**Product brief: 5-inch FPV racing quadcopter**

**Who and why**
- Club racers who fly by live video and crash often.
- Sold ready to fly, less battery, through specialist dealers who also sell the spares.

**Targets**
- 3,000 a year; a middle-priced product, where cost matters but flying comes first.
- At 14.8 V, 15 N of thrust from each rotor at 29,000 rpm.
- 0.07 h (4.2 minutes) of flight at a mean draw of 260 W.
- 390 g without battery.
- Carries a 190 g battery and a 140 g action camera.
- With propellers on and battery off, fits a case 320 x 320 x 90 mm inside.
- The pilot's camera sets by hand from level to 45 degrees up.

**Crashes**
- 250 N up or down at a motor leaves no lasting bend.
- One battery strap may pull 280 N.
- A bent limb can be changed alone, with hand tools, without taking the electronics apart.

**Must fit**
- Four-cell 1.5 Ah pack, 75 mm long, on an XT60 plug, held by 15 mm straps.
- 5-inch propellers with a 5 mm bore and a 7 mm hub.
- Spare motors with four M3 holes on a 16 mm square.
- Video transmitter with M3 holes on a 30.5 mm square, and an SMA antenna.
- 19 mm camera with M2 side threads.

**Environment**
- Outdoors: dust and damp grass, but not rain.

**The maker**
- A precision metalworker with an electronics bench.
- Neither stocks nor cuts fibre laminate.
- Can't fill plastic walls thinner than 0.7 mm.

**Design reasoning**

**1. What the loads ask**

With a frame of metal I expect about 446 g. Battery and action camera bring that to 776 g, or 7.6 N. Hover takes 1.9 N a rotor, and full thrust is 4 x 15 = 60 N, eight times the weight. At 15 N a rotor, thrust hardly loads the frame. The 250 N knock at a motor sizes the arms, and the 280 N strap pull sizes the top plate.

**2. Four rotors round a narrow body**

A 127 mm propeller in a 320 mm case allows motors up to 193 mm apart. I set them 160.5 mm apart, on a 227 mm diagonal. That leaves 33.5 mm between discs, and the 33 mm wide top plate lies in this gap, out of the rotors' air. Wider spacing would lengthen the arms and raise the moment at their roots.

The battery goes on top. Slung underneath, it would be the first thing to meet the ground. The pack's middle lies behind the craft's centre and the action camera ahead of it, so their moments partly cancel. One strap holds the pack's nose and the other crosses its middle.

**3. Arms that can be changed singly**

A one-piece cross has fewer screws, but one bent limb scraps it all. I use four separate arms between a bottom plate and a clamp plate. One shape serves all four places, with two turned over. The stack screw passes through a slot that is open at the root. To change an arm, the owner frees the motor on its leads, takes out two frame screws, loosens the stack screw and slides the arm out.

Fibre laminate is ruled out, so arms are aluminium 7075-T6, 10 x 5 mm. At the plates' edge, 67 mm from the motor axis, 250 N gives 250 x 67 / (10 x 5² / 6) = 402 MPa, against a yield of 503. A lightening window 45 mm from that axis leaves 6.8 mm of width and sees about 400 MPa, before the rise at its rim. A 4 mm arm would see 628 MPa, and 6061-T6 yields near 276, so both fail. Under the plates a screw hole narrows the arm to 6.7 mm. Alone it would see 250 x 72 / (6.7 x 5² / 6) = 645 MPa. The plates share the bending there; their share must be worked out, then tested, and the arm widened if it is under 22 %.

**4. The body: plates, posts and straps**

Top and bottom plate are 2 mm 7075-T6, 30 mm apart. The clamp plate is 6061-T6, soft enough for press nuts to clinch. Turned 6061-T6 posts join the plates. The battery straps pass through 16 x 2.1 mm slots. I estimate up to 275 MPa in the top plate at 280 N on one strap, still to be tested.

The action camera stands on a nylon mount. Its three prongs take the usual two-fingered camera foot, and an M5 screw with a lock nut clamps them. On the bare plate nothing would hold the camera, and a wide one would reach into the blades. The mount's pivot is 52 mm above the floor and the blades reach 40 mm, so a level camera clears them by 12 mm or more. The top plate's four front screws, 12 mm long instead of 8, also hold the mount's 4 mm base, so the plate needs no further holes.

**5. Turning a 5-inch propeller at 29,000 rpm**

A geared motor adds wear and play to a drive that changes speed all the time, so the propeller sits straight on an outrunner's bell. Wound for 2,450 rpm/V, the motor would run at 36,260 rpm unloaded on 14.8 V. At 1,900 rpm/V it would reach only 28,100, below the target before any load.

- Torque: 2,450 rpm/V gives 0.0039 N m an ampere. The propeller should take 42 A, or 0.164 N m, against a peak of 0.175.
- Power: that is 497 W at the shaft. Ideal power for 15 N through a 127 mm disc is about 330 W, so the propeller must be 66 % efficient.
- Limit: the motor's lasting torque is 0.11 N m. Full throttle is for bursts.

The stator has 20 sheets of 0.35 mm steel, 12 teeth and a 0.25 mm air gap to 14 magnets. Two 4 x 9 x 4 mm bearings carry the shaft. Thrust runs from shaft to screw, washer, steel shim, lower bearing and base. On the shim's 10.9 mm² it is 1.4 MPa. Each motor is gauged and its shim picked to leave 0.01 to 0.03 mm of end play. The 8 mm washer also flings dirt off the lower bearing.

Propellers are moulded polycarbonate, two of each hand. A trailing edge of 0.7 mm along the shaft would be only about 0.6 mm square to the blade, just under the 0.7 mm that the shop can fill. To fill, the edge needs 0.7 x 0.7 / 0.6 = 0.82 mm along the shaft. I make it 0.85, which is about 0.73 square to the blade. I'd expect the 0.7 mm edge to cost 2 to 3 % more power than a thin one; this one takes still more, and the torque margin has to be measured with it.

**6. Current, heat and wires**

Mean flight takes 260 / 14.8 = 17.6 A. Full throttle takes 4 x 42 = 168 A for seconds. The speed controller is laid out for 112 A lasting and should lose about 15 W there. A silicone pad 2.7 mm thick under load leads this into the clamp plate: 0.0027 / (3 x 0.00096) = 0.94 K/W, or 14 K.

Above it stand the flight controller and the bought transmitter, on four M3 screws. Silicone grommets hold the two controllers. Motor leads lie taped on the arms. Each signal harness has its own pin count, so none fits another's socket.

**7. A camera that stays where it is set**

Two plates stand on tabs between top and bottom plate. M2 screws squeeze a nylon washer on each side of the camera, and friction holds the tilt. Travel is from 21 degrees down to 68 up.

**8. How the pieces are made at 3,000 a year**

- Laminations (240,000), camera plates and clamp plates: stamped in progressive dies.
- Top and bottom plates: laser-cut, which needs no die for their many slots.
- Arms: milled, with every slot wide enough for a 3 mm cutter.
- Posts, shafts and rotor rings: turned; the shafts are then hardened and ground. Motor bases and bell caps: turned, then milled.
- Antenna mount: printed in nylon powder, since its holes point four ways. The action camera mount is printed with it, which saves a mould.
- Battery, thermal and landing pads: die-cut.
- Speed and flight controllers: multilayer boards, bought bare and populated on the electronics bench.
- Bought: bearings, magnets, shims, camera, transmitter, receiver, antennas, connectors and fasteners.

**9. Assembly and service**

1. Lay the arms on the bottom plate, close with the clamp plate and drive the screws from below. Add the posts.
2. Build the motors: press in the upper bearing, push the bell home, then add lower bearing, shim, washer and screw. Mount them.
3. Stick down the receiver. Add thermal pad and speed controller, and solder the motor and battery leads. Then add flight controller and transmitter, and plug in the harnesses.
4. Stand the camera between its plates in their slots.
5. Press the antenna mount on the tail posts and fit the top plate, with the action camera mount under its four front screws.
6. Tape the leads, add the landing pads, test, and fit the propellers last.

**10. Check against the brief**

| Target | Verdict |
|---|---|
| 15 N a rotor at 29,000 rpm | To be tested; torque margin is 7 % |
| 4.2 minutes at 260 W | To be tested; needs 18.2 of the pack's 22.2 Wh |
| 390 g | Missed: about 446 g estimated with the action camera mount, to be weighed. With laminate ruled out I see no cheap way to shed 56 g: will the buyer take it? |
| Battery and action camera | To be tested: the battery has slots for two straps, and the action camera a screwed-on mount that grips it clear of the propellers. Tests must show the lift, and that 140 g can't come off the mount in flight or in a crash |
| Case 320 x 320 x 90 mm | Met with the action camera off: 288 x 288 x 77; the camera's mount ends at 60 |
| Camera level to 45 degrees | Met: 21 down to 68 up |
| 250 N at a motor | To be tested inside the clamp and at the motor's bearings; the free arm sees 402 of 503 MPa before the rise at its windows, which must be worked out and may call for narrower ones. The bearings' static rating is about 230 N each, so they need a larger size or a stop that spares the balls |
| 280 N on a strap | To be tested |
| Limb changed alone | Met; the lead tape and the landing pad stuck to it must be renewed |
| Parts that must fit | Met: 75 mm pack 6.5 mm behind the camera mount; 16 mm slots for 15 mm straps; 13.5 mm of 5 mm shaft for a 7 mm hub and 6.2 mm nut; M3 screws on 16 and 30.5 mm squares; 6.6 mm SMA hole; 21 mm between camera plates for 19 mm and two 1 mm washers |
| Plastic walls of 0.7 mm | Met by the sum at the propellers' trailing edge: 0.85 along the shaft, 0.85 x 0.6 / 0.7 = 0.73 square to the blade; filling to be tested |
| Dust and damp grass | To be tested; boards and motor windings aren't enclosed. The boards need a conformal coat, which isn't in the model yet |
| Middle price | Not costed; to be done before release |

Trade-offs, some still open:
- The metal frame is heavy, which the buyer has yet to answer, and it bends where laminate would break.
- The XT60 is rated for 60 A lasting, and full throttle sends 168 A through it. How long it bears that must be worked out and tested; the current may have to be capped.
- There is no fuse or switch; the plug isolates the craft.
- The bearings have no spring preload, so every motor needs gauging.
- Nothing but screws locates arms, clamp plate and motors.
- The camera mount's nylon settles under four of the top plate's screws, and thread lock stops them turning but can't restore their grip. Metal sleeves must carry it through the base; they aren't drawn yet. The strap pull is tested with the mount on.
- The battery behind the action camera limits how far it tips back.

design.py (build123d, millimetres) builds the pieces and their assembly, and ends with product, the parts list, where each made piece names the folder of its shop programs. Its other words: bodies: what moves as one, the first standing still; joins: how the copies of a body hold; joints: a tree, each at 0 in the pose drawn; holds_by: the pair that keeps a setting, or hand, or load; stops: copies that meet at the end of a range; cables: drawn only; order: each copy with the way it comes from, and how far; show: about six seconds of the product at work; in_place: wound, tied or threaded where it sits; yearly: how many are made in a year; spec: the ratings, loads, sizes and flows of such a product; drives: what moves each axis; tools: tool points with their payload; balances: it walks, flies, swims or balances; tolerances: datums, sizes and fits that matter, by piece. Part 1 of 2:

FILE: design.py
"""5-inch FPV racing quadcopter. The nose points to -x; the craft's left is -y."""
import functools
import math

from build123d import *


# ---- Frame
FRAME_ALLOY = "aluminium 7075-T6"
CLAMP_ALLOY = "aluminium 6061-T6"  # soft enough for the press nuts to clinch
PLATE, ARM_T, ARM_W = 2, 5, 10
MOTOR_R = 227 / 2
ARM_ANGLES = (45, 135, 315, 225)  # rotors 1 to 4: rear right, front right, rear left, front left
HANDS = (-1, 1, 1, -1)  # 1 turns anticlockwise from above
BLADE_ANGLES = (90, 10, 60, 10)
M3_CLEAR, M2_CLEAR, PRESS_NUT_HOLE = 3.3, 2.2, 4.2
STACK = 30.5  # standard M3 stack pattern
SMALL_STACK, SMALL_STACK_X = 20, 0.5  # standard M2 stack pattern
MOTOR_HOLES, SHAFT_RELIEF = 16, 7.5  # standard M3 motor pattern
STACK_R, ARM_SCREW_R = STACK / math.sqrt(2), 41.5
FRONT_POST, MID_POST, REAR_POST = (-64, 12.5), (28, 12.5), (62, 11)
POST_D, POST_WAIST, POST_END, POST_CONE, POST_THREAD = 6, 4.6, 4, 1.5, 8
LONG_POST = 30
SHORT_POST = LONG_POST - ARM_T - PLATE
PEG_D, PEG_H, POST_COLLAR = 5, 5.5, 0.8  # the tail posts end in a peg, and the antenna mount sits on the collar under it
ARM_WINDOWS = ((31.5, 11, 4.5), (71.5, 10, 3.2), (84.5, 12, 5))  # place, length, width: under clamp plate and tape they lighten the metal arm where its moment is low
TONGUE_X, TONGUE_W = 37, 7  # the clamp plate's bed for the capacitor
TAPE, TAPE_FROM, TAPE_TO = 0.3, 48, 91
FOOT_L, FOOT_T, FOOT_R = 22, 6, 79
PAD_T, PAD_EDGE = 2, 12  # the battery pad's edge stays inside the strap slots
STRAP_SLOT_L, STRAP_SLOT_W, STRAP_SLOT_Y = 16, 2.1, 13.2  # for standard 15 mm battery straps
STRAPS_X = (-13.5, 16)  # one strap crosses the pack's nose and one its middle
ACTION_X, ACTION_RISE, ACTION_BASE = -42, 14, 4  # the action camera's pivot, its height above the top plate, and the thickness of its mount's base
PRONG, PRONG_GAP, PRONG_R, PRONG_FLOOR, PRONG_HOLE = 3, 3.2, 7.5, 7.7, 5.3  # for the usual two-fingered camera foot on an M5 screw
ACTION_W = 3 * PRONG + 2 * PRONG_GAP
CHEEK_Y, CHEEK_FRONT, CHEEK_BACK = 11.5, -60, -35.5
TAB, TAB_PLAY, TAB_RELIEF = 5, 0.1, 1.6
TOP_TABS, BOTTOM_TABS = (-48.5, CHEEK_BACK - TAB / 2), (-53, CHEEK_BACK - TAB / 2)
CHEEK_NIP, CHEEK_CLEAR = 0.04, 0.15  # the land between the tabs stands proud of the posts at both edges, so that the plates spring and clamp it

# ---- Heights above the floor
Z_ARM = FOOT_T + TAPE
Z_BOTTOM = Z_ARM - PLATE
Z_MOTOR = Z_ARM + ARM_T
Z_CLAMP_TOP = Z_MOTOR + PLATE
Z_TOP = Z_ARM + LONG_POST
Z_PAD = Z_TOP + PLATE

# ---- Motor 2207, 12 teeth and 14 poles; heights count from the arm's top face
FOOT_H, LOBE_D, BASE_HUB_D, STEP_D = 3.2, 5.6, 14.5, 13
TUBE_D, TUBE_TOP, TUBE_BORE = 11.45, 13.5, 7.8  # the stator is bonded on the tube
TUBE_FLAT = 5.3  # on the side of the leads; it clocks the stator and takes its torque
BEARING_BORE, BEARING_D, BEARING_W = 4, 9, 4  # 684 of class P5, width +0 -0.04
BEARING_SEAT = 8.99
LOWER_BEARING, UPPER_BEARING = 2, TUBE_TOP - BEARING_W
STATOR_D, STATOR_BORE, YOKE_D, STATOR_Z = 22, 11.5, 13.6, 6
LAMINATION, LAMINATIONS = 0.35, 20
STATOR_H = LAMINATION * LAMINATIONS
TEETH, TOOTH_W, SHOE_R, SLOT_MOUTH = 12, 1.9, 10.2, 1.4
COAT, COIL_INNER, COIL_OUTER = 0.15, 0.7, 1.3  # epoxy between steel and wire, and the coil's build at the tooth's root and shoe
POLES, AIR_GAP, MAGNET_W, GLUE = 14, 0.25, 3.8, 0.02
RING_D, RING_BORE, RING_Z, RING_H = 27.8, 25.2, 5, 9  # the wall closes the flux from magnet to magnet
SPIGOT_D, SKIRT_BORE, SKIRT_Z = 25.25, 23.6, 12  # pressed into the ring
CAP_UNDER, CAP_RIM, CAP_SHOULDER, CAP_CROWN, PROP_SEAT = 15, 15.4, 16.1, 17.8, 18.5
SPOKE_W, WINDOW_IN, WINDOW_OUT, WINDOW_CORNER = 1.1, 7.3, 11.7, 1.05
NOTCH_W = MAGNET_W + 0.1
SHAFT_D, SHAFT_SEAT_D, JOURNAL_D, COLLAR_D = 5, 5.03, 4, 5.6  # M5 propeller shaft
SLIDE_D, SLIDE_TOP = 3.99, UPPER_BEARING - 0.5  # the lower bearing slides on the journal, so that its inner ring settles on the thrust shim
FLANGE_D, FLANGE_Z = 7.6, 13.9  # the bell sits on this flange, which takes the propeller nut's pull
SEAT_TOP, PILOT_TOP = PROP_SEAT - 0.2, 23  # ends of the bell's seat and of the ground pilot that centres the propeller
SHAFT_TOP, THREAD_FROM, SHAFT_HOLLOW, HOLLOW_DEPTH = 32, 24.3, 2, 8
END_THREAD, END_THREAD_L, END_HOLE_D, END_HOLE_L = 2.5, 4.5, 2.05, 6
SHIM_BORE, SHIM_D, SHIM_T = 4.05, 5.5, 0.75  # leads the thrust from the shaft's washer into the lower 684's inner ring, clear of its shield
END_PLAY = 0.01  # the least that the shim leaves, so that neither the screw nor a hot base clamps the balls
SHAFT_END = LOWER_BEARING - END_PLAY - SHIM_T
WASHER_D, WASHER_T = 8, 0.8  # DIN 9021 M2.5: it turns in the base's bore, and flings dirt and water off the lower bearing
LEAD_D, LEAD_PITCH, TAIL_R, TAIL_Z = 1.8, 1.9, 11, 2  # 20 AWG

# ---- Propeller, 127 across, pitch 100: radius, leading edge (y, z), trailing edge (y, z), thickness
HUB_D, HUB_H, BLADES = 13, 7, 3
HUB_BORE = SHAFT_D  # reamed H7, a push fit on the standard 5 mm shaft
CAMBER, NOSE = 0.045, 0.2  # height of the mean line and length of the round nose, as shares of the chord
TRAILING_EDGE = 0.85  # along the shaft; square to the blade it is about 0.73, which the shop can fill
BLADE = [(3, 4.4, 4.9, -4.2, 3.1, 3.3), (8, 7.4, 5.7, -3.4, 3.1, 3.3), (14, 10.7, 6.9, -2.3, 3, 2.9), (22, 14.1, 8.4, -1.2, 3.1, 2.3),
         (29, 15.4, 9.6, -0.9, 3.6, 1.8), (35, 15.1, 10.2, -0.9, 4.2, 1.5), (42, 12.6, 10, -1.7, 4.7, 1.2), (50, 8, 9, -3.5, 5.2, 1.15),
         (57, 3.5, 8.1, -5.5, 5.5, 1.1), (60.5, 0.9, 7.6, -6.2, 5.6, 1.05), (63.2, -2.2, 6.9, -6.2, 5.7, 1)]
ROOT_BLEND = 1.5  # leads the blade's pull into the hub without a notch
NUT_H, NUT_INSERT = 4.7, 1.5

# ---- Stack
ESC_L, ESC_W, ESC_TAB, ESC_TAB_W = 41, 45, 26.5, 18
FC_SIDE, BOARD_T, BOARD_HOLE, BOARD_CORNER = 38, 1.6, 4, 3.5
PRESS_NUT_H, GROMMET_D, GROMMET_THIN, GROMMET_THICK = 1.5, 6, 1.2, 2.4
GROMMET_H = GROMMET_THIN + BOARD_T + GROMMET_THICK
SPACER_H, VTX_T = 3.5, 1  # the stack screws stand a pitch out of their lock nuts
Z_GROMMET = Z_CLAMP_TOP + PRESS_NUT_H
Z_ESC = Z_GROMMET + GROMMET_THIN
Z_FC = Z_GROMMET + GROMMET_H + GROMMET_THICK
Z_SPACER = Z_GROMMET + 2 * GROMMET_H
Z_VTX = Z_SPACER + SPACER_H
PHASE_PADS_X, PHASE_PAD_Y = (2.45, 7.3, 12.1), 20.6
BATTERY_PAD, BATTERY_HOLE = (23.4, 5.9), 3.8
THERMAL_PAD_L, THERMAL_PAD_W, THERMAL_PAD_BAR = 40, 33, 22  # a cross between the press nuts, under transistors and shunts
THERMAL_PAD_T = 3  # as cut: the board presses it to 2.7, and the parts on its underside sink in
THERMAL_PAD_WINDOW = (16, 10)  # under the processors: room for the putty that is pressed aside
CAPACITOR_D, CAPACITOR_L, CAPACITOR_X, CAPACITOR_PITCH = 10, 16, 29, 5
CAPACITOR_RISE, CAPACITOR_LEAD = 1.3, 0.6  # its axis above the board; its wire
# JST SH sockets, 1 mm pitch: x and y of the mouth, and the way that it faces
SOCKET_WAYS = (3, 4, 5, 8)  # camera, receiver, video transmitter, speed controller: no harness fits another's socket
SOCKET_H, SOCKET_DEEP, PLUG_OUT, PLUG_GRIP, SIGNAL_D = 2.9, 4.25, 2, 0.04, 0.8
ESC_SOCKET = (-19.8, 0, 180)
FC_ESC_SOCKET, FC_CAMERA_SOCKET = (-18.3, -3.5, 180), (-18.3, 6.2, 180)
FC_VTX_SOCKET, FC_RX_SOCKET = (4, 18.3, 90), (18.3, -7.2, 0)
VTX_SOCKET, VTX_COAX = (4, 12.5, 90), (-10, -8)
USB_X = 3
RX_AT, RX_L, RX_W, RX_T, RX_TAPE = (48, -6), 21, 13, 1, 1
RX_SOCKET, RX_COAX = (39, -7.2, 180), (8, 3)
Z_RX = Z_ARM + RX_TAPE

# ---- Camera: standard 19 mm micro size, M2 side threads
CAMERA_W, CAMERA_FRONT, CAMERA_SEAM, CAMERA_BACK = 19, -4.5, 2.5, 10
LENS_D, LENS_FRONT = 14, -11.5
PIVOT = (-54.5, 0, 23.8)
TILT_DOWN, TILT_UP = -21.4, 68

# ---- Tail
MOUNT_GRIP, MOUNT_WINDOW, MOUNT_WALL, MOUNT_WALL_Y, MOUNT_EAR = 4.92, 5, 3, 7.7, 4.7
SMA_AT, SMA_RISE, SMA_D, SMA_AF, SMA_HOLE = (79, 0, 30.9), 32, 6.35, 8, 6.6  # SMA, 1/4-36
SMA_HEX_H, SMA_POCKET = 2, 8.2  # the jack's hexagon lies in a pocket, which keeps it from turning
SMA_NUT_H, SMA_THREAD_L, SMA_PLUG_H = 2, 10, 10
STEM_STRAIGHT, STEM_BEND_R, STEM_BEND, STEM_END = 16, 40, 22, 7
WHIP_AT, WHIP_SPREAD, WHIP_RISE = (70.5, 10.1), 45, 50
WHIP_D, WHIP_L, WHIP_INSIDE, WHIP_CAP_L, CAP_GRIP = 1.2, 42, 8, 15, 0.02
WHIP_HOLE, WHIP_BOSS_D, WHIP_BOSS_H, WHIP_CUP_D = 1.5, 6, 2, 3.6
XT60_AT, XT60_LEAN, XT60_TOWARD = (79.5, 5, 47.3), 35, 38  # Amass XT60H, pins 7.2 apart
XT60_PINS, SHEATH_H, BATTERY_LEAD_D = 7.2, 9, 3.8  # 12 AWG

UP = (Align.CENTER, Align.CENTER, Align.MIN)
DOWN = (Align.CENTER, Align.CENTER, Align.MAX)


def sin(degrees):
    return math.sin(math.radians(degrees))


def cos(degrees):
    return math.cos(math.radians(degrees))


def on_arm(u, v):
    """x and y of a point u along the rear right arm and v across it, toward the centre line."""
    return (u + v) / math.sqrt(2), (u - v) / math.sqrt(2)


def both_sides(points):
    return [(x, side * y) for x, y in points for side in (1, -1)]


def four_ways(points):
    return both_sides([(end * x, y) for x, y in points for end in (1, -1)])


def flipped(corners):
    return [(x, -y, r) for x, y, r in reversed(corners)]


def outline(corners):
    """A sketch through the corners (x, y, radius)."""
    with BuildSketch() as sketch:
        with BuildLine():
            FilletPolyline(*[c[:2] for c in corners], radius=[c[2] for c in corners], close=True)
        make_face()
    face = sketch.face()
    return face if face.normal_at().Z > 0 else -face


def turned(profile):
    """The half section (r, z) of a round piece."""
    with BuildSketch(Plane.XZ) as section:
        Polygon(*profile, align=None)
    return section.sketch


def bent_slot(points, width):
    """A slot with round ends along the points."""
    with BuildSketch() as slot:
        for a, b in zip(points, points[1:]):
            SlotCenterPoint(((a[0] + b[0]) / 2, (a[1] + b[1]) / 2), b, width)
    return slot.sketch


STACK_HOLES = four_ways([(STACK / 2, STACK / 2)])
ARM_HOLES = four_ways([on_arm(ARM_SCREW_R, 0)])
FRONT_POSTS, TAIL_POSTS = both_sides([FRONT_POST]), both_sides([REAR_POST])
LONG_POSTS = FRONT_POSTS + TAIL_POSTS
SHORT_POSTS = four_ways([MID_POST])
ACTION_POSTS, OTHER_POSTS = FRONT_POSTS + SHORT_POSTS[2:], TAIL_POSTS + SHORT_POSTS[:2]  # the top plate's front screws also hold the action camera's mount
MOTOR_SCREWS = four_ways([(MOTOR_HOLES / 2, MOTOR_HOLES / 2)])


# ======== Frame

def make_arm():
    half, lug_u, lug_v = ARM_W / 2, *on_arm(*MID_POST)
    slot, mitre = M3_CLEAR / 2, 0.2
    root = [(slot + mitre + 0.6, slot, 0), (slot + mitre + 0.6, slot + 0.6, 0), (half + mitre, half, 0)]  # the four roots brace each other
    lug = [(19, half, 3), (lug_u - 1.7, lug_v + 4, 3), (lug_u + 3.4, lug_v + 4, 3), (36, half, 3)]
    pad = [(91, half, 20), (107, 13, 12), (122, 13.2, 20), (131, 11, 0.8), (126, 4.5, 3), (127.5, -4, 6), (123.5, -12.5, 4), (107, -13, 12), (91, -half, 20)]
    with BuildPart() as arm:
        with BuildSketch():
            add(outline(root + lug + pad + flipped(root)))
            SlotCenterPoint((0, 0), (STACK_R, 0), M3_CLEAR, mode=Mode.SUBTRACT)
            with Locations((ARM_SCREW_R, 0), (lug_u, lug_v), *[(MOTOR_R + x, y) for x, y in MOTOR_SCREWS]):
                Circle(M3_CLEAR / 2, mode=Mode.SUBTRACT)
            with Locations((MOTOR_R, 0)):
                Circle(SHAFT_RELIEF / 2, mode=Mode.SUBTRACT)
            for u, length, width in ARM_WINDOWS:
                with Locations((u, 0)):
                    SlotOverall(length, width, mode=Mode.SUBTRACT)
        extrude(amount=ARM_T)
    return arm.part


def lobe():
    """The end of a plate's finger along the rear right arm, from the waist to the side toward the tail."""
    return [(*on_arm(18.3, -5.5), 4), (*on_arm(46.5, -5.5), 4), (*on_arm(46.5, 5.5), 4), (*on_arm(37, 5.5), 2)]


def make_bottom_plate():
    front_lobe = [(-x, y, r) for x, y, r in reversed(lobe())]
    nose = [(-58.5, 3.5, 3), (-62.5, 8.5, 3), (-68, 8.5, 3.8), (-68, 16.5, 3.8), (-61, 16.5, 4), (-57, 15.2, 4), (-39, 15.2, 6)]
    tail = [(33, 17, 3), (37, 13.2, 4), (56, 13.2, 4), (59, 15, 3), (66, 15, 3.8), (66, 7, 3), (62, 4, 3)]
    side = nose + front_lobe + lobe() + tail
    with BuildPart() as plate:
        with BuildSketch():
            add(outline(side + flipped(side)))
            with Locations(*STACK_HOLES, *ARM_HOLES, *LONG_POSTS, *SHORT_POSTS):
                Circle(M3_CLEAR / 2, mode=Mode.SUBTRACT)
            with Locations(*both_sides([(x, CHEEK_Y) for x in BOTTOM_TABS])):
                Rectangle(TAB + TAB_PLAY, PLATE + TAB_PLAY, mode=Mode.SUBTRACT)
            # lightening windows
            with Locations((-21, 0)):
                add(outline([(5.5 * cos(a), 5.5 * sin(a), 1.5) for a in range(0, 360, 60)]), mode=Mode.SUBTRACT)
            RectangleRounded(6, 6, 1.2, rotation=45, mode=Mode.SUBTRACT)
            with Locations((21, 0)):
                RectangleRounded(10, 7, 3, mode=Mode.SUBTRACT)
            with Locations((47, 6.5)):
                SlotOverall(14, 4, mode=Mode.SUBTRACT)
            with Locations((-45, 0)):
                RectangleRounded(14, 12, 4, mode=Mode.SUBTRACT)
        extrude(amount=PLATE)
    return plate.part


def clamp_corners():
    """Alike at both ends, so that it fits either way round."""
    rear = lobe() + [(32.2, 15, 3), (32.2, 8.3, 3), (24, 7.5, 1.8), (24, TONGUE_W / 2, 1.8), (TONGUE_X, TONGUE_W / 2, 1.5)]
    side = [(-x, y, r) for x, y, r in reversed(rear)] + rear
    return side + flipped(side)


def make_clamp_plate():
    with BuildPart() as plate:
        with BuildSketch():
            add(outline(clamp_corners()))
            with Locations(*STACK_HOLES, *ARM_HOLES):
                Circle(PRESS_NUT_HOLE / 2, mode=Mode.SUBTRACT)
            with Locations(*SHORT_POSTS):
                Circle(M3_CLEAR / 2, mode=Mode.SUBTRACT)
        extrude(amount=PLATE)
    return plate.part


def make_top_plate():
    side = [(-52, 8.3, 8), (-68, 8.3, 3.2), (-68, 15.2, 3.4), (-54, 16.5, 20), (30, 16.5, 6), (36, 14.6, 6), (65.8, 14.6, 3.5), (65.8, 7.2, 3), (59, 5, 3)]
    with BuildPart() as plate:
        with BuildSketch():
            add(outline(side + flipped(side)))
            with Locations(*LONG_POSTS, *SHORT_POSTS):
                Circle(M3_CLEAR / 2, mode=Mode.SUBTRACT)
            with Locations((SMALL_STACK_X, 0)):
                with GridLocations(SMALL_STACK, SMALL_STACK, 2, 2):
                    Circle(M2_CLEAR / 2, mode=Mode.SUBTRACT)
                RectangleRounded(9.5, 14, 1.5, mode=Mode.SUBTRACT)
            with Locations(*both_sides([(x, CHEEK_Y) for x in TOP_TABS])):
                Rectangle(TAB + TAB_PLAY, PLATE + TAB_PLAY, mode=Mode.SUBTRACT)
            with Locations((-32.8, 0), (-15.5, 0), (23, 0)):
                SlotOverall(16.5, 2.1, rotation=90, mode=Mode.SUBTRACT)
            with Locations(*both_sides([(x, STRAP_SLOT_Y) for x in STRAPS_X])):
                SlotOverall(STRAP_SLOT_L, STRAP_SLOT_W, mode=Mode.SUBTRACT)
            with Locations((13.5, 0)):
                Circle(2.5, mode=Mode.SUBTRACT)
            for way in (1, -1):
                add(bent_slot([(-25, way * 1.7), (-20.8, way * 6.5)], 2.1), mode=Mode.SUBTRACT)
                add(bent_slot([(36 - way * 4.5, way * 0.3), (36 - way * 0.5, way * 2.6)], 2.6), mode=Mode.SUBTRACT)
                add(bent_slot([(45.5, way * 6.7), (51.5, way * 3)], 3), mode=Mode.SUBTRACT)
        extrude(amount=PLATE)
    return plate.part


def make_action_camera_mount():
    """Three prongs for a camera's two fingers, on a base that leaves the nose open for the pilot's camera."""
    side = [(-52, 8.8, 3), (-68, 8.8, 3), (-68, 15.6, 3), (-24, 15.6, 3), (-24, 9, 3), (-32, 5, 3)]
    with BuildPart() as mount:
        with BuildSketch():
            add(outline(side + flipped(side)))
            with Locations(*ACTION_POSTS):
                Circle(M3_CLEAR / 2, mode=Mode.SUBTRACT)
        extrude(amount=ACTION_BASE)
        with Locations((ACTION_X, 0, 0)):
            Box(2 * PRONG_R, ACTION_W, ACTION_RISE, align=UP)
        with Locations((ACTION_X, 0, ACTION_RISE)):
            Cylinder(PRONG_R, ACTION_W, rotation=(90, 0, 0))
            Cylinder(PRONG_HOLE / 2, ACTION_W, rotation=(90, 0, 0), mode=Mode.SUBTRACT)
        with Locations(*[(ACTION_X, way * (PRONG + PRONG_GAP) / 2, ACTION_RISE - PRONG_FLOOR) for way in (1, -1)]):  # gaps with round floors
            Cylinder(PRONG_GAP / 2, 3 * PRONG_R, rotation=(0, 90, 0), mode=Mode.SUBTRACT)
            Box(3 * PRONG_R, PRONG_GAP, 3 * PRONG_R, align=UP, mode=Mode.SUBTRACT)
    return mount.part


def tabbed_edge(tabs):
    """A camera plate's edge from front to back, as (x, how far it enters the plate that it meets, radius). Reliefs beside the tabs let the land seat."""
    (a, b), (c, d) = ((x - TAB / 2, x + TAB / 2) for x in tabs)
    relief = lambda x: [(x, -TAB_RELIEF, 0.75), (x + TAB_RELIEF, -TAB_RELIEF, 0.75)]
    return [(CHEEK_FRONT, -CHEEK_CLEAR, 1), (a - TAB_RELIEF, -CHEEK_CLEAR, 0.5), *relief(a - TAB_RELIEF), (a, PLATE, 0.5), (b, PLATE, 0.5), *relief(b),
            (b + TAB_RELIEF, CHEEK_NIP, 0.5), (c - TAB_RELIEF, CHEEK_NIP, 0.5), *relief(c - TAB_RELIEF), (c, PLATE, 0.5), (d, PLATE, 0.5)]


def camera_plate_corners():
    lower = [(x, -out, r) for x, out, r in tabbed_edge(BOTTOM_TABS)]
    upper = [(x, LONG_POST + out, r) for x, out, r in reversed(tabbed_edge(TOP_TABS))]
    back = [(CHEEK_BACK, 4.5, 2), (-47.5, 17.5, 2.5), (CHEEK_BACK, 25.5, 1.5)]
    return lower + back + upper + [(CHEEK_FRONT, 25, 1), (-57.8, 22.5, 2), (CHEEK_FRONT, 20, 1)]


CHEEK_PIVOT = (PIVOT[0], PIVOT[2] - Z_ARM)
CHEEK_SLOTS = (([(-53, 5.5), (-46.5, 8)], 3.5), ([(-52, 24), (-47, 24.5)], 3))


def make_camera_plate():
    """Drawn lying flat: x as in the craft, y upward from the bottom plate."""
    with BuildPart() as plate:
        with BuildSketch():
            add(outline(camera_plate_corners()))
            with Locations(CHEEK_PIVOT):
                Circle(M2_CLEAR / 2, mode=Mode.SUBTRACT)
            for ends, width in CHEEK_SLOTS:
                add(bent_slot(ends, width), mode=Mode.SUBTRACT)
        extrude(amount=PLATE)
    return plate.part


PLAIN_END = [(1.5, 0), (POST_D / 2 - 0.3, 0), (POST_D / 2, 0.3), (POST_D / 2, POST_END), (POST_WAIST / 2, POST_END + POST_CONE)]
PEG_END = [(1.5, 0), (PEG_D / 2 - 0.2, 0), (PEG_D / 2, 0.3), (PEG_D / 2, PEG_H), (POST_D / 2, PEG_H), (POST_D / 2, PEG_H + POST_COLLAR), (POST_WAIST / 2, PEG_H + POST_COLLAR + POST_CONE)]


def post(length, top):
    bore = [(1.25, POST_THREAD), (1.5, POST_THREAD)]
    other = lambda points: [(r, length - z) for r, z in reversed(points)]
    with BuildPart() as piece:
        revolve(turned(PLAIN_END + other(top) + other(bore) + bore), Axis.Z)
    return piece.part


def make_long_post():
    return post(LONG_POST, PLAIN_END)


def make_tail_post():
    return post(LONG_POST, PEG_END)


def make_short_post():
    return post(SHORT_POST, PLAIN_END)


def make_battery_pad():
    side = [(-13, 8.5, 1.5), (-8, 8.5, 2), (-8, PAD_EDGE, 1.4), (8.5, PAD_EDGE, 1), (8.5, 8.8, 1.9), (12.5, 8.8, 1.9), (12.5, PAD_EDGE, 1), (24.2, PAD_EDGE, 0.7), (24.2, 8.9, 2.3),
            (31.8, 8.9, 2.3), (31.8, 13.3, 2), (58, 13.3, 2)]
    vane = [(43.5, 5.5, 1), (49, 1.6, 1), (54, 1.6, 1), (54, 3.8, 1), (48.5, 8.6, 1), (43.5, 8.6, 1)]
    with BuildPart() as pad:
        with BuildSketch():
            add(outline(side + flipped(side)))
            with Locations((SMALL_STACK_X, 0)):
                RectangleRounded(12, 16, 2, mode=Mode.SUBTRACT)
            with Locations((13.5, 0)):
                Circle(3, mode=Mode.SUBTRACT)
            with Locations((23, 0)):
                SlotOverall(13, 3.1, rotation=90, mode=Mode.SUBTRACT)
            add(outline([(29, 1.5, 1), (36, 4.8, 2), (43, 1.5, 1), (43, -1.5, 1), (36, -4.8, 2), (29, -1.5, 1)]), mode=Mode.SUBTRACT)
            add([outline(vane), outline(flipped(vane))], mode=Mode.SUBTRACT)
        extrude(amount=PAD_T)
    return pad.part


def make_landing_pad():
    with BuildPart() as pad:
        with BuildSketch():
            RectangleRounded(FOOT_L, ARM_W, 2)
        extrude(amount=FOOT_T)
    return pad.part


def make_lead_tape():
    """Wound round the arm and its three leads, which rise toward the stack."""
    def section(x, rise, more):
        half, top = ARM_W / 2 + more, ARM_T + rise + more
        corners = [(-half, -more, more), (half, -more, more), (half, ARM_T + more, 1), (3.2 + more, top, 1), (-3.2 - more, top, 1), (-half, ARM_T + more, 1)]
        return Plane.YZ.offset(x) * outline([(y, z + (0.6 if z == ARM_T + more else 0), r) for y, z, r in corners])
    with BuildPart() as tape:
        loft([section(TAPE_FROM, 5.3, TAPE), section(TAPE_TO, 3, TAPE)], ruled=True)
        loft([section(TAPE_FROM, 5.3, 0), section(TAPE_TO, 3, 0)], ruled=True, mode=Mode.SUBTRACT)
    return tape.part


# ======== Motor

def foot_outline():
    """The base's four lobes round its hub."""
    with BuildSketch() as foot:
        Circle(BASE_HUB_D / 2)
        for angle in (45, 135):
            SlotCenterToCenter(MOTOR_HOLES * math.sqrt(2), LOBE_D, rotation=angle)
        fillet([v for v in foot.vertices() if abs(math.hypot(v.X, v.Y) - BASE_HUB_D / 2) < 0.01 and min(abs(v.X), abs(v.Y)) > 0.1], 2.6)
    return foot.sketch


def make_motor_base():
    seat, bore, tube = BEARING_SEAT / 2, TUBE_BORE / 2, TUBE_D / 2
    with BuildPart() as base:
        extrude(foot_outline(), FOOT_H)
        revolve(turned([(0, 0), (STEP_D / 2, 0), (STEP_D / 2, STATOR_Z), (tube, STATOR_Z), (tube, TUBE_TOP - 0.3), (tube - 0.3, TUBE_TOP), (0, TUBE_TOP)]), Axis.Z)
        revolve(turned([(0, 0), (seat + 0.3, 0), (seat, 0.3), (seat, LOWER_BEARING + BEARING_W), (bore, LOWER_BEARING + BEARING_W), (bore, UPPER_BEARING),
                        (seat, UPPER_BEARING), (seat, TUBE_TOP - 0.3), (seat + 0.3, TUBE_TOP), (0, TUBE_TOP)]), Axis.Z, mode=Mode.SUBTRACT)
        with Locations(*MOTOR_SCREWS):
            Cylinder(1.5, FOOT_H, align=UP, mode=Mode.SUBTRACT)
        with Locations((-TUBE_FLAT, 0, STATOR_Z)):
            Box(1, TUBE_D, TUBE_TOP - STATOR_Z, align=(Align.MAX, Align.CENTER, Align.MIN), mode=Mode.SUBTRACT)
    return base.part


def slot_corners():
    """One winding slot about the x axis, from its mouth inward and out again."""
    pitch = 180 / TEETH
    beside_tooth = lambda u, v: (u * cos(pitch) + v * sin(pitch), u * sin(pitch) - v * cos(pitch))
    shoe_end = (SHOE_R * sin(pitch) - SLOT_MOUTH / 2) / cos(pitch)
    side = [(STATOR_D / 2 + 0.8, SLOT_MOUTH / 2, 0), (*beside_tooth(SHOE_R, shoe_end), 0.2), (*beside_tooth(SHOE_R, TOOTH_W / 2), 0.2), (*beside_tooth(YOKE_D / 2, TOOTH_W / 2), 0.2)]
    return side + flipped(side)


def stator_bore():
    """Round but for the flat, with the glue's play all round the tube."""
    with BuildSketch() as bore:
        Circle(STATOR_BORE / 2)
        with Locations((-TUBE_FLAT - (STATOR_BORE - TUBE_D) / 2, 0)):
            Rectangle(1, STATOR_BORE, align=(Align.MAX, Align.CENTER), mode=Mode.SUBTRACT)
    return bore.sketch


def stator_outline():
    with BuildSketch() as sheet:
        Circle(STATOR_D / 2)
        add(stator_bore(), mode=Mode.SUBTRACT)
        with PolarLocations(0, TEETH, start_angle=180 / TEETH):
            add(outline(slot_corners()), mode=Mode.SUBTRACT)
    return sheet.sketch


def make_lamination():
    with BuildPart() as lamination:
        extrude(stator_outline(), LAMINATION)
    return lamination.part


def make_slot_insulation():
    """Lines the slots and covers both ends of the teeth; bore, seat and pole faces stay bare."""
    with BuildSketch() as slot:
        add(outline(slot_corners()))
        offset(amount=-COAT)
    with BuildPart() as coat:
        with BuildSketch(Plane.XY.offset(STATOR_Z - COAT)):
            Circle(STATOR_D / 2 - 0.3)
            Circle(STEP_D / 2 + 0.1, mode=Mode.SUBTRACT)
            with PolarLocations(0, TEETH, start_angle=180 / TEETH):
                add(slot.sketch, mode=Mode.SUBTRACT)
        extrude(amount=STATOR_H + 2 * COAT)
        extrude(Plane.XY.offset(STATOR_Z) * stator_outline(), STATOR_H, mode=Mode.SUBTRACT)
    return coat.part


def make_winding():
    """Twelve coils on the coated teeth, their crossovers under the stack and three tails toward -x."""
    middle, inner, outer = STATOR_Z + STATOR_H / 2, YOKE_D / 2 + 0.3, SHOE_R - 0.25
    wide, high = TOOTH_W + 2 * COAT, STATOR_H + 2 * COAT
    with BuildPart() as coil:
        for r, build in ((inner, COIL_INNER), (outer, COIL_OUTER)):
            with BuildSketch(Plane.YZ.offset(r)):
                with Locations((0, middle)):
                    RectangleRounded(wide + 2 * build, high + 2 * build, build)
        loft(ruled=True)
        with Locations((inner, 0, middle)):
            Box(10, wide, high, mode=Mode.SUBTRACT)
    with BuildPart() as winding:
        with PolarLocations(0, TEETH):
            add(coil.part)
        revolve(turned([(7.3, 4), (8.7, 4), (8.7, 5.4), (7.3, 5.4)]), Axis.Z)
        with Locations(*[(-8, k * LEAD_PITCH, TAIL_Z) for k in (-1, 0, 1)]):
            Cylinder(0.5, 2.5, align=UP)
        with BuildSketch(Plane.YZ.offset(-TAIL_R)):
            with Locations(*[(k * LEAD_PITCH, TAIL_Z) for k in (-1, 0, 1)]):
                Circle(LEAD_D / 2)
        extrude(amount=3.4)
    return winding.part


def window_outline():
    """One window of the bell cap, about the x axis."""
    pitch = 180 / POLES
    apex = SPOKE_W / 2 / sin(pitch)
    with BuildSketch() as window:
        Polygon((apex, 0), (apex + 20 * cos(pitch), -20 * sin(pitch)), (apex + 20 * cos(pitch), 20 * sin(pitch)), align=None)
        Circle(WINDOW_OUT, mode=Mode.INTERSECT)
        Circle(WINDOW_IN, mode=Mode.SUBTRACT)
        fillet(window.vertices().group_by(Axis.X)[-1], WINDOW_CORNER)
        fillet(window.vertices().group_by(Axis.X)[0], WINDOW_CORNER)
    return window.sketch


def make_bell_cap():
    bore, rim, ring_top = SHAFT_D / 2, RING_D / 2, RING_Z + RING_H
    with BuildPart() as cap:
        revolve(turned([(bore, CAP_UNDER + 0.3), (bore, PROP_SEAT), (HUB_D / 2, PROP_SEAT), (HUB_D / 2, CAP_CROWN), (rim - 1.2, CAP_SHOULDER), (rim, CAP_RIM), (rim, ring_top),
                        (SPIGOT_D / 2, ring_top), (SPIGOT_D / 2, SKIRT_Z + 0.3), (SPIGOT_D / 2 - 0.3, SKIRT_Z), (SKIRT_BORE / 2, SKIRT_Z), (SKIRT_BORE / 2, CAP_UNDER),
                        (bore + 0.3, CAP_UNDER)]), Axis.Z)
        with BuildSketch(Plane.XY.offset(CAP_UNDER)):
            with PolarLocations(0, POLES):
                add(window_outline())
        extrude(amount=PROP_SEAT - CAP_UNDER, mode=Mode.SUBTRACT)
        with BuildSketch(Plane.XY.offset(SKIRT_Z)):  # notches that space the magnets
            with PolarLocations(SKIRT_BORE / 2 + 0.5, POLES):
                Rectangle(2.4, NOTCH_W)
        extrude(amount=STATOR_Z + STATOR_H - SKIRT_Z, mode=Mode.SUBTRACT)
    return cap.part


def make_rotor_ring():
    bore, rim, top = RING_BORE / 2, RING_D / 2, RING_Z + RING_H
    with BuildPart() as ring:
        revolve(turned([(bore, RING_Z), (rim, RING_Z), (rim, top), (bore + 0.3, top), (bore, top - 0.3)]), Axis.Z)
    return ring.part


def make_magnet():
    with BuildPart() as magnet:
        with BuildSketch(Plane.XY.offset(STATOR_Z)):
            Circle(RING_BORE / 2 - GLUE)
            Circle(STATOR_D / 2 + AIR_GAP, mode=Mode.SUBTRACT)
            Rectangle(RING_D, MAGNET_W, align=(Align.MIN, Align.CENTER), mode=Mode.INTERSECT)
        extrude(amount=STATOR_H)
    return magnet.part


def make_shaft():
    slide, journal, seat, top = SLIDE_D / 2, JOURNAL_D / 2, SHAFT_SEAT_D / 2, SHAFT_D / 2
    hollow, hole = SHAFT_HOLLOW / 2, END_HOLE_D / 2
    point = lambda r: r / math.tan(math.radians(59))
    with BuildPart() as shaft:
        revolve(turned([(END_THREAD / 2, SHAFT_END), (slide - 0.3, SHAFT_END), (slide, SHAFT_END + 0.3), (slide, SLIDE_TOP), (journal, UPPER_BEARING), (journal, TUBE_TOP),
                        (COLLAR_D / 2, TUBE_TOP), (COLLAR_D / 2, FLANGE_Z), (FLANGE_D / 2, FLANGE_Z), (FLANGE_D / 2, CAP_UNDER), (seat, CAP_UNDER), (seat, SEAT_TOP), (top, PROP_SEAT),
                        (top, SHAFT_TOP - 0.6), (top - 0.6, SHAFT_TOP),
                        (hollow, SHAFT_TOP), (hollow, SHAFT_TOP - HOLLOW_DEPTH), (0, SHAFT_TOP - HOLLOW_DEPTH - point(hollow)),
                        (0, SHAFT_END + END_HOLE_L + point(hole)), (hole, SHAFT_END + END_HOLE_L), (hole, SHAFT_END + END_THREAD_L), (END_THREAD / 2, SHAFT_END + END_THREAD_L)]), Axis.Z)
    return shaft.part


def ring(bore, outside, height):
    with BuildPart() as piece:
        Cylinder(outside / 2, height, align=UP)
        Cylinder(bore / 2, height, align=UP, mode=Mode.SUBTRACT)
    return piece.part


def make_bearing_outer():
    return ring(6, BEARING_D, BEARING_W)


def make_bearing_inner():
    return ring(BEARING_BORE, 5.6, BEARING_W)


def make_thrust_shim():
    return ring(SHIM_BORE, SHIM_D, SHIM_T)


def make_shaft_washer():
    return ring(2.7, WASHER_D, WASHER_T)


# ======== Propeller

def camber_point(row, hand, share):
    """(y, z) on a section's mean line, at that share of the chord from the nose."""
    _, lead_y, lead_z, trail_y, trail_z, _ = row
    lead, trail = Vector(hand * lead_y, lead_z), Vector(hand * trail_y, trail_z)
    return lead + (trail - lead) * share + Vector(0, 4 * CAMBER * (lead - trail).length * share * (1 - share))


def blade_section(row, hand):
    """A cambered aerofoil: an elliptic nose, and a back that falls to a thin trailing edge."""
    x, thick = row[0], row[-1]
    half = lambda s: (thick * math.sqrt(1 - (1 - s / NOSE) ** 2) if s < NOSE else thick - (thick - TRAILING_EDGE) * ((s - NOSE) / (1 - NOSE)) ** 3) / 2
    steps = [k / 6 for k in range(-6, 7)]  # under the blade from the tail, round the nose and back over it
    points = [camber_point(row, hand, t * t) + Vector(0, math.copysign(half(t * t), t)) for t in steps]
    with BuildSketch(Plane.YZ.offset(x)) as section:
        with BuildLine():
            add(Edge.make_spline(points, parameters=steps))
            Line(points[-1], points[0])
        make_face()
    return section.sketch


@functools.cache
def propeller(hand):
    with BuildPart() as blade:
        loft([blade_section(row, hand) for row in BLADE])
    with BuildPart() as piece:
        Cone(HUB_D / 2, HUB_D / 2 - 0.2, 2 * HUB_H, align=UP)
        with PolarLocations(0, BLADES):
            add(blade.part)
        fillet(piece.edges(Select.NEW), ROOT_BLEND)
        with Locations((0, 0, HUB_H)):  # the blends run out flush with the nut's seat
            Cylinder(HUB_D / 2 + ROOT_BLEND, HUB_H, align=UP, mode=Mode.SUBTRACT)
        Cylinder(HUB_BORE / 2, HUB_H, align=UP, mode=Mode.SUBTRACT)
    return piece.part


def make_propeller_ccw():
    return propeller(1)


def make_propeller_cw():
    return propeller(-1)


def make_propeller_nut():
    with BuildPart() as nut:
        revolve(turned([(0, 0), (5.4, 0), (5.4, 0.6), (4, 1.4), (0, 1.4)]), Axis.Z)
        with BuildSketch():
            RegularPolygon(4, 6, major_radius=False)
        extrude(amount=NUT_H)
        Cylinder(SHAFT_D / 2, NUT_H, align=UP, mode=Mode.SUBTRACT)
    return nut.part


def make_nut_insert():
    with BuildPart() as insert:
        add(ring(SHAFT_D, 7.4, NUT_INSERT))
        fillet(insert.edges().filter_by(GeomType.CIRCLE).group_by(SortBy.RADIUS)[-1].sort_by(Axis.Z)[-1], 0.6)
    return insert.part


# ======== Electronics

def make_speed_controller():
    side = [(-ESC_L / 2, ESC_W / 2, BOARD_CORNER), (ESC_L / 2, ESC_W / 2, BOARD_CORNER), (ESC_L / 2, ESC_TAB_W / 2, 1), (ESC_TAB, ESC_TAB_W / 2, 1)]
    with BuildPart() as board:
        with BuildSketch():
            add(outline(side + flipped(side)))
            with Locations(*STACK_HOLES):
                Circle(BOARD_HOLE / 2, mode=Mode.SUBTRACT)
            with Locations(*both_sides([BATTERY_PAD])):
                Circle(BATTERY_HOLE / 2, mode=Mode.SUBTRACT)
        extrude(amount=BOARD_T)
    return board.part


def make_thermal_pad():
    """Leads the speed controller's heat into the clamp plate, and so to the arms in the propellers' air."""
    with BuildPart() as pad:
        with BuildSketch() as cross:
            Rectangle(THERMAL_PAD_L, THERMAL_PAD_BAR)
            Rectangle(THERMAL_PAD_BAR, THERMAL_PAD_W)
            Rectangle(*THERMAL_PAD_WINDOW, mode=Mode.SUBTRACT)
            fillet(cross.vertices(), 1)
        extrude(amount=THERMAL_PAD_T)
    return pad.part


def make_flight_controller():
    with BuildPart() as board:
        with BuildSketch():
            RectangleRounded(FC_SIDE, FC_SIDE, BOARD_CORNER)
            with Locations(*STACK_HOLES):
                Circle(BOARD_HOLE / 2, mode=Mode.SUBTRACT)
        extrude(amount=BOARD_T)
    return board.part


def make_grommet():
    flange, waist, groove = GROMMET_D / 2, BOARD_HOLE / 2, GROMMET_THIN + BOARD_T
    with BuildPart() as grommet:
        revolve(turned([(1.5, 0), (flange, 0), (flange, GROMMET_THIN), (waist, GROMMET_THIN), (waist, groove), (flange, groove), (flange, GROMMET_H), (1.5, GROMMET_H)]), Axis.Z)
    return grommet.part


def make_stack_spacer():
    return ring(3.2, 6, SPACER_H)


def socket(pins):
    """JST SH socket; its mouth lies at x = 0 and faces +x."""
    with BuildPart() as piece:
        Box(SOCKET_DEEP, pins + 2, SOCKET_H, align=(Align.MAX, Align.CENTER, Align.MIN))
        with Locations((0, 0, SOCKET_H / 2)):
            Box(3, pins + 0.8, 1.9, align=(Align.MAX, Align.CENTER, Align.CENTER), mode=Mode.SUBTRACT)
    return piece.part


def plug(pins):
    """JST SH plug, as it sits in its socket."""
    with BuildPart() as piece:
        with Locations((0, 0, SOCKET_H / 2)):
            Box(3, pins + 0.8 + PLUG_GRIP, 1.9, align=(Align.MAX, Align.CENTER, Align.CENTER))
            Box(PLUG_OUT, pins + 2, 2.6, align=(Align.MIN, Align.CENTER, Align.CENTER))
    return piece.part


def make_capacitor():
    """Lies along x; the leads are cranked down onto their lands at z = 0."""
    low, high, half = CAPACITOR_LEAD / 2, CAPACITOR_RISE, CAPACITOR_LEAD / 2
    way = [(ESC_TAB - 3, low), (ESC_TAB, low), (CAPACITOR_X - 1, high), (CAPACITOR_X, high)]
    lead = outline([(x, z - half, 0) for x, z in way] + [(x, z + half, 0) for x, z in reversed(way)])
    with BuildPart() as capacitor:
        with Locations((CAPACITOR_X, 0, CAPACITOR_RISE)):
            Cylinder(CAPACITOR_D / 2, CAPACITOR_L, rotation=(0, 90, 0), align=UP)
        fillet(capacitor.edges().filter_by(GeomType.CIRCLE), 0.7)
        for side in (1, -1):
            extrude(Plane.XZ.offset(side * CAPACITOR_PITCH / 2) * lead, half, both=True)
    return capacitor.part


def make_capacitor_glue():
    """The can's bed on the clamp plate's tongue, which takes its weight and shaking off the leads."""
    start, axis = CAPACITOR_X + 0.8, Z_ESC + BOARD_T + CAPACITOR_RISE - Z_CLAMP_TOP
    with BuildPart() as bed:
        with BuildSketch():
            with Locations((start, 0)):
                RectangleRounded(TONGUE_X - start, TONGUE_W, 1.5, align=(Align.MIN, Align.CENTER))
        extrude(amount=axis / 2)
        with Locations((CAPACITOR_X, 0, axis)):
            Cylinder(CAPACITOR_D / 2, CAPACITOR_L, rotation=(0, 90, 0), align=UP, mode=Mode.SUBTRACT)
    return bed.part


def make_video_transmitter():
    corner = [(11, 13, 1), (11.5, 18.3, 2.5), (18.3, 18.3, 3)]
    side = [(-x, y, r) for x, y, r in reversed(corner)] + corner
    with BuildPart() as unit:
        with BuildSketch():
            add(outline(side + flipped(side)))
            with Locations(*STACK_HOLES):
                Circle(M3_CLEAR / 2, mode=Mode.SUBTRACT)
        extrude(amount=VTX_T)
        with Locations((*VTX_COAX, VTX_T)):
            Cylinder(1.3, 2.2, align=UP)
        with Locations((-13.5, 2, VTX_T), (15, 0, VTX_T)):
            Box(4, 4, 2, align=UP)
    return unit.part


def make_transmitter_shield():
    with BuildPart() as shield:
        with BuildSketch():
            RectangleRounded(17, 17, 1)
        extrude(amount=2.4)
    return shield.part


def make_receiver():
    with BuildPart() as unit:
        with BuildSketch():
            RectangleRounded(RX_L, RX_W, 1)
        extrude(amount=RX_T)
        with Locations(*[(x, y, RX_T) for x, y in both_sides([RX_COAX])]):
            Cylinder(1.1, 2, align=UP)
        with Locations((1, -2.5, RX_T), (1.5, 3, RX_T)):
            Box(4, 4, 0.9, align=UP)
    return unit.part


def make_receiver_tape():
    with BuildPart() as tape:
        Box(RX_L - 2, RX_W - 2, RX_TAPE, align=UP)
    return tape.part


def camera_shell(start, end):
    with BuildSketch(Plane.YZ.offset(start)) as section:
        RectangleRounded(CAMERA_W, CAMERA_W, 2)
    with BuildPart() as shell:
        extrude(section.sketch, end - start)
    return shell.part


def make_camera_case():
    with BuildPart() as case:
        add(camera_shell(CAMERA_FRONT, CAMERA_SEAM))
        chamfer(case.faces().sort_by(Axis.X)[0].edges(), 1)
        with Locations(*[Plane.XZ.offset(side * (CAMERA_W / 2 - 2)) for side in (1, -1)]):
            Cylinder(1, 4, mode=Mode.SUBTRACT)
    return case.part


def make_camera_back():
    return camera_shell(CAMERA_SEAM, CAMERA_BACK)


def make_camera_lens():
    with BuildPart() as lens:
        with BuildSketch():
            with BuildLine():
                rim = Polyline((LENS_FRONT + 1, 4.5), (LENS_FRONT, 5.5), (LENS_FRONT, LENS_D / 2 - 0.5), (LENS_FRONT + 0.5, LENS_D / 2), (LENS_FRONT + 4.5, LENS_D / 2),
                               (LENS_FRONT + 4.5, 6), (CAMERA_FRONT, 6), (CAMERA_FRONT, 0), (LENS_FRONT, 0))
                TangentArc(rim @ 1, rim @ 0, tangent=(0, 1))
            make_face()
        revolve(axis=Axis.X)
    return lens.part


def make_camera_washer():
    return ring(M2_CLEAR, 7, CHEEK_Y - PLATE / 2 - CAMERA_W / 2)


# ======== Tail

SMA = Plane(SMA_AT, x_dir=(0, 1, 0), z_dir=(cos(SMA_RISE), 0, sin(SMA_RISE)))
WHIPS = [Plane((WHIP_AT[0], side * WHIP_AT[1], Z_TOP), z_dir=(cos(WHIP_RISE) * cos(WHIP_SPREAD), side * cos(WHIP_RISE) * sin(WHIP_SPREAD), sin(WHIP_RISE))) for side in (1, -1)]
XT60 = Plane(XT60_AT, x_dir=(sin(XT60_TOWARD), -cos(XT60_TOWARD), 0), z_dir=(sin(XT60_LEAN) * cos(XT60_TOWARD), sin(XT60_LEAN) * sin(XT60_TOWARD), cos(XT60_LEAN)))
MOUNT_WALL_UP, MOUNT_WALL_DOWN = (Z_TOP - SMA_AT[2]) / cos(SMA_RISE), 6


def hexagon(across_flats, z=0):
    with BuildSketch(Plane.XY.offset(z)) as sketch:
        RegularPolygon(across_flats / 2, 6, major_radius=False)
    return sketch.sketch

def make_antenna_mount():
    """Two ears, shut in between the tail posts' collars and the top plate, and a slanted wall between two gussets."""
    x, y = REAR_POST
    at = lambda up, back: tuple(SMA.from_local_coords((0, up, -back)))[::2]
    deep = MOUNT_WALL + SMA_HEX_H
    top, toe, heel, brow = at(MOUNT_WALL_UP, 0), at(-MOUNT_WALL_DOWN, 0), at(-MOUNT_WALL_DOWN, deep), at(MOUNT_WALL_UP, deep)
    side_view = lambda *points: Plane.XZ * outline([(*p, 0) for p in points])
    ear = [(x - MOUNT_EAR, y - MOUNT_EAR, 4), (x + 3, y - MOUNT_EAR, 2), (x + 6, MOUNT_WINDOW, 2), (74.5, MOUNT_WINDOW, 0), (74.5, 13, 3), (x + 1.5, y + MOUNT_EAR, 6), (x - MOUNT_EAR, y + MOUNT_EAR, 4.5)]
    with BuildPart() as mount:
        extrude(side_view(top, toe, heel, (x + 7, Z_TOP - PEG_H), (x + 7, Z_TOP)), MOUNT_WALL_Y, both=True)
        Box(200, 2 * MOUNT_WINDOW, 100, mode=Mode.SUBTRACT)
        extrude(side_view(top, toe, heel, brow), MOUNT_WALL_Y, both=True)
        for corners in (ear, flipped(ear)):
            extrude(Plane.XY.offset(Z_TOP) * outline(corners), -PEG_H)
        for whip in WHIPS:
            with Locations(whip.offset(WHIP_BOSS_H)):
                Cylinder(WHIP_BOSS_D / 2, WHIP_BOSS_D, align=DOWN)
                Cone(WHIP_HOLE / 2, WHIP_CUP_D / 2, WHIP_BOSS_H, align=DOWN, mode=Mode.SUBTRACT)
                Cylinder(WHIP_HOLE / 2, WHIP_BOSS_H + WHIP_INSIDE + 1, align=DOWN, mode=Mode.SUBTRACT)
        with Locations(*[(*place, Z_TOP) for place in TAIL_POSTS]):
            Cylinder(MOUNT_GRIP / 2, PEG_H, align=DOWN, mode=Mode.SUBTRACT)
        with Locations(SMA):
            Cylinder(SMA_HOLE / 2, MOUNT_WALL, align=DOWN, mode=Mode.SUBTRACT)
        extrude(SMA * hexagon(SMA_POCKET, -MOUNT_WALL), -SMA_HEX_H, mode=Mode.SUBTRACT)
    return mount.part


def make_antenna_socket():
    """SMA bulkhead jack; z = 0 is the mount's outer face."""
    with BuildPart() as jack:
        extrude(hexagon(SMA_AF, -MOUNT_WALL), -SMA_HEX_H)
        with Locations((0, 0, -MOUNT_WALL)):
            Cylinder(SMA_D / 2, SMA_THREAD_L, align=UP)
            Cylinder(1.8, 7, align=DOWN)
    return jack.part


def make_antenna_nut():
    with BuildPart() as nut:
        extrude(hexagon(SMA_AF), SMA_NUT_H)
        Cylinder(SMA_D / 2, SMA_NUT_H, align=UP, mode=Mode.SUBTRACT)
    return nut.part


SMA_PLUG_Z = SMA_NUT_H + 0.5
STEM_Z = SMA_PLUG_Z + SMA_PLUG_H
STEM_TIP = (STEM_BEND_R * (1 - cos(STEM_BEND)) + STEM_END * sin(STEM_BEND), STEM_Z + STEM_STRAIGHT + STEM_BEND_R * sin(STEM_BEND) + STEM_END * cos(STEM_BEND))


def make_antenna_plug():
    with BuildPart() as piece:
        with Locations((0, 0, SMA_PLUG_Z)):
            Cylinder(3.8, SMA_PLUG_H, align=UP)
        extrude(hexagon(SMA_AF, SMA_PLUG_Z + 3), 5.5)
        revolve(turned([(3.5, SMA_PLUG_Z + 1.5), (4, SMA_PLUG_Z + 1.5), (4, SMA_PLUG_Z + 2.2), (3.5, SMA_PLUG_Z + 2.2)]), Axis.Z, mode=Mode.SUBTRACT)
        Cylinder(SMA_D / 2, SMA_THREAD_L - MOUNT_WALL, align=UP, mode=Mode.SUBTRACT)
    return piece.part


def make_antenna_stem():
    with BuildPart() as stem:
        with BuildLine(Plane.YZ):
            straight = Line((0, STEM_Z), (0, STEM_Z + STEM_STRAIGHT))
            bend = JernArc(straight @ 1, (0, 1), STEM_BEND_R, -STEM_BEND)
            Line(bend @ 1, STEM_TIP)
        with BuildSketch(Plane.XY.offset(STEM_Z)):
            Circle(2)
        sweep()
        revolve(turned([(0, STEM_Z), (3.2, STEM_Z), (3.2, STEM_Z + 7), (2.5, STEM_Z + 9), (2.5, STEM_Z + 15), (0, STEM_Z + 15)]), Axis.Z)
    return stem.part


def make_antenna_head():
    with BuildPart() as head:
        revolve(turned([(0, 0), (2.6, 0), (2.6, 3), (7.5, 3), (7.5, 14), (0, 14)]), Axis.Z)
        fillet(head.edges().filter_by(GeomType.CIRCLE).group_by(SortBy.RADIUS)[-1], 1)
    return head.part


def make_receiver_antenna():
    with BuildPart() as whip:
        with Locations((0, 0, -WHIP_INSIDE)):
            Cylinder(WHIP_D / 2, WHIP_INSIDE + WHIP_L, align=UP)
    return whip.part


def make_antenna_cap():
    with BuildPart() as cap:
        with Locations((0, 0, WHIP_L + 1.5)):
            Cylinder(2.3, WHIP_CAP_L, align=DOWN)
        fillet(cap.edges().sort_by(Axis.Z)[-1], 2)
        Cylinder((WHIP_D - CAP_GRIP) / 2, WHIP_L, align=UP, mode=Mode.SUBTRACT)
    return cap.part


def xt60_outline(less, z):
    w, h = 7.8 - less, 4.1 - less
    return Plane.XY.offset(z) * outline([(w, h, 0.5), (-w + 2.5, h, 0.5), (-w, h - 2.5, 0.5), (-w, 2.5 - h, 0.5), (-w + 2.5, -h, 0.5), (w, -h, 0.5)])


def sheath_latch():
    """The sheath's round latches, which reach into both broad faces of the housing."""
    with BuildPart() as latch:
        for side in (1, -1):
            with BuildSketch(Plane.XZ.offset(side * 3.2)):
                with Locations((0, SHEATH_H - 2)):
                    Circle(3.6)
            extrude(amount=side * 0.9)
    return latch.part


def make_battery_plug():
    with BuildPart() as housing:
        extrude(xt60_outline(0, SHEATH_H), 14)
        extrude(xt60_outline(0.8, SHEATH_H + 6), 8, mode=Mode.SUBTRACT)
        with Locations((XT60_PINS / 2, 0, SHEATH_H + 6), (-XT60_PINS / 2, 0, SHEATH_H + 6)):
            Cylinder(1.75, 6.5, align=UP)
        add(sheath_latch(), mode=Mode.SUBTRACT)
    return housing.part


def make_plug_sheath():
    with BuildPart() as sheath:
        loft([xt60_outline(1, 0), xt60_outline(0.3, SHEATH_H)])
        add(sheath_latch())
        with Locations(*[(0, 0, z) for z in (1, 3, 5)]):  # grip ribs
            Box(5.5, 8.6, 1, align=UP)
    return sheath.part


# ======== Fasteners

def button_screw(d, length):
    head, height, key = {5: (9.5, 2.75, 3), 3: (5.7, 1.65, 2), 2.5: (4.7, 1.4, 1.5)}[d]
    with BuildPart() as screw:
        with BuildSketch(Plane.XZ):
            with BuildLine():
                body = Polyline((0.2 * head, height), (0, height), (0, -length), (0.38 * d, -length), (d / 2, 0.12 * d - length), (d / 2, 0), (head / 2, 0), (head / 2, 0.15 * height))
                RadiusArc(body @ 1, body @ 0, -0.6 * head)
            make_face()
        revolve(axis=Axis.Z)
        extrude(hexagon(key, height), -0.65 * height, mode=Mode.SUBTRACT)
    return screw.part


def make_camera_screw():
    with BuildPart() as screw:
        revolve(turned([(0, -6), (0.75, -6), (1, -5.75), (1, 0), (1.9, 0), (1.9, 1.8), (1.7, 2), (0, 2)]), Axis.Z)
        extrude(hexagon(1.5, 2), -1.1, mode=Mode.SUBTRACT)
    return screw.part


def make_press_nut():
    with BuildPart() as nut:
        revolve(turned([(1.5, -0.9), (PRESS_NUT_HOLE / 2, -0.9), (PRESS_NUT_HOLE / 2, 0), (3.15, 0), (3.15, PRESS_NUT_H), (1.5, PRESS_NUT_H)]), Axis.Z)
    return nut.part


def make_stack_nut():
    with BuildPart() as nut:
        extrude(hexagon(5.5), 2.4)
        revolve(turned([(0, 2.4), (2.6, 2.4), (2.2, 4), (0, 4)]), Axis.Z)
        Cylinder(1.5, 4, align=UP, mode=Mode.SUBTRACT)
    return nut.part


def make_action_camera_nut():
    with BuildPart() as nut:
        extrude(hexagon(8), 3.2)
        revolve(turned([(0, 3.2), (3.8, 3.2), (3.3, 5), (0, 5)]), Axis.Z)
        Cylinder(2.5, 5, align=UP, mode=Mode.SUBTRACT)
    return nut.part


# ======== Places

OVER = Rot(180, 0, 0)
ARMS = [Rot(0, 0, angle) for angle in ARM_ANGLES]
MOTORS = [arm * Pos(MOTOR_R, 0, Z_MOTOR) for arm in ARMS]
ROTORS = [motor * Rot(0, 0, blade - angle) for motor, blade, angle in zip(MOTORS, BLADE_ANGLES, ARM_ANGLES)]
ACTION = Pos(ACTION_X, 0, Z_PAD + ACTION_RISE)
CAMERA = Pos(PIVOT)
CAMERA_SIDES = [CAMERA * Rot(side * -90, 0, 0) for side in (1, -1)]
on_board = lambda at, z: Pos(at[0], at[1], z) * Rot(0, 0, at[2])
SOCKETS_8 = [on_board(ESC_SOCKET, Z_ESC + BOARD_T), on_board(FC_ESC_SOCKET, Z_FC + BOARD_T)]
SOCKETS_5 = [on_board(FC_VTX_SOCKET, Z_FC + BOARD_T), on_board(VTX_SOCKET, Z_VTX + VTX_T)]
SOCKETS_4 = [on_board(FC_RX_SOCKET, Z_FC + BOARD_T), on_board(RX_SOCKET, Z_RX + RX_T)]
SOCKETS_3 = [on_board(FC_CAMERA_SOCKET, Z_FC + BOARD_T), CAMERA * Pos(CAMERA_BACK + SOCKET_H, 0, 0) * Rot(0, -90, 0)]

if __name__ == "__main__":
    arm, long_post, tail_post, short_post, camera_plate = make_arm(), make_long_post(), make_tail_post(), make_short_post(), make_camera_plate()
    landing_pad, lead_tape, press_nut = make_landing_pad(), make_lead_tape(), make_press_nut()
    base, lamination, insulation, winding, outer, inner = make_motor_base(), make_lamination(), make_slot_insulation(), make_winding(), make_bearing_outer(), make_bearing_inner()
    cap, rotor_ring, magnet, shaft, shim, washer = make_bell_cap(), make_rotor_ring(), make_magnet(), make_shaft(), make_thrust_shim(), make_shaft_washer()
    propeller_nut, nut_insert, grommet, spacer, stack_nut = make_propeller_nut(), make_nut_insert(), make_grommet(), make_stack_spacer(), make_stack_nut()
    screw = {length: button_screw(3, length) for length in (8, 12, 16, 30)}
    shaft_screw, camera_screw, camera_washer = button_screw(2.5, 4), make_camera_screw(), make_camera_washer()
    sockets, plugs = ({pins: make(pins) for pins in SOCKET_WAYS} for make in (socket, plug))
    whip, whip_cap = make_receiver_antenna(), make_antenna_cap()
    on_hub = Pos(0, 0, PROP_SEAT + HUB_H)
    assembly = Compound(children=[
        Pos(0, 0, Z_BOTTOM) * make_bottom_plate(),  # Bottom plate-1
        *[place * (Pos(0, 0, Z_ARM) if hand > 0 else Pos(0, 0, Z_MOTOR) * OVER) * arm for place, hand in zip(ARMS, HANDS)],  # Arm
        Pos(0, 0, Z_MOTOR) * make_clamp_plate(),  # Clamp plate-1
        *[Pos(x, y, Z_CLAMP_TOP) * press_nut for x, y in STACK_HOLES + ARM_HOLES],  # Press nut
        *[Pos(x, y, Z_BOTTOM) * OVER * screw[30] for x, y in STACK_HOLES],  # Stack screw
        *[Pos(x, y, Z_BOTTOM) * OVER * screw[12] for x, y in ARM_HOLES],  # Arm screw, thread lock
        *[Pos(x, y, Z_BOTTOM) * OVER * screw[16] for x, y in SHORT_POSTS],  # Lug screw, thread lock
        *[Pos(x, y, Z_BOTTOM) * OVER * screw[8] for x, y in LONG_POSTS],  # Post screw, thread lock
        *[Pos(x, y, Z_PAD) * screw[8] for x, y in OTHER_POSTS],  # Post screw, thread lock
        *[Pos(x, y, Z_PAD + ACTION_BASE) * screw[12] for x, y in ACTION_POSTS],  # Mount screw, thread lock
        *[Pos(x, y, Z_ARM) * long_post for x, y in FRONT_POSTS],  # Long post
        *[Pos(x, y, Z_ARM) * tail_post for x, y in TAIL_POSTS],  # Tail post
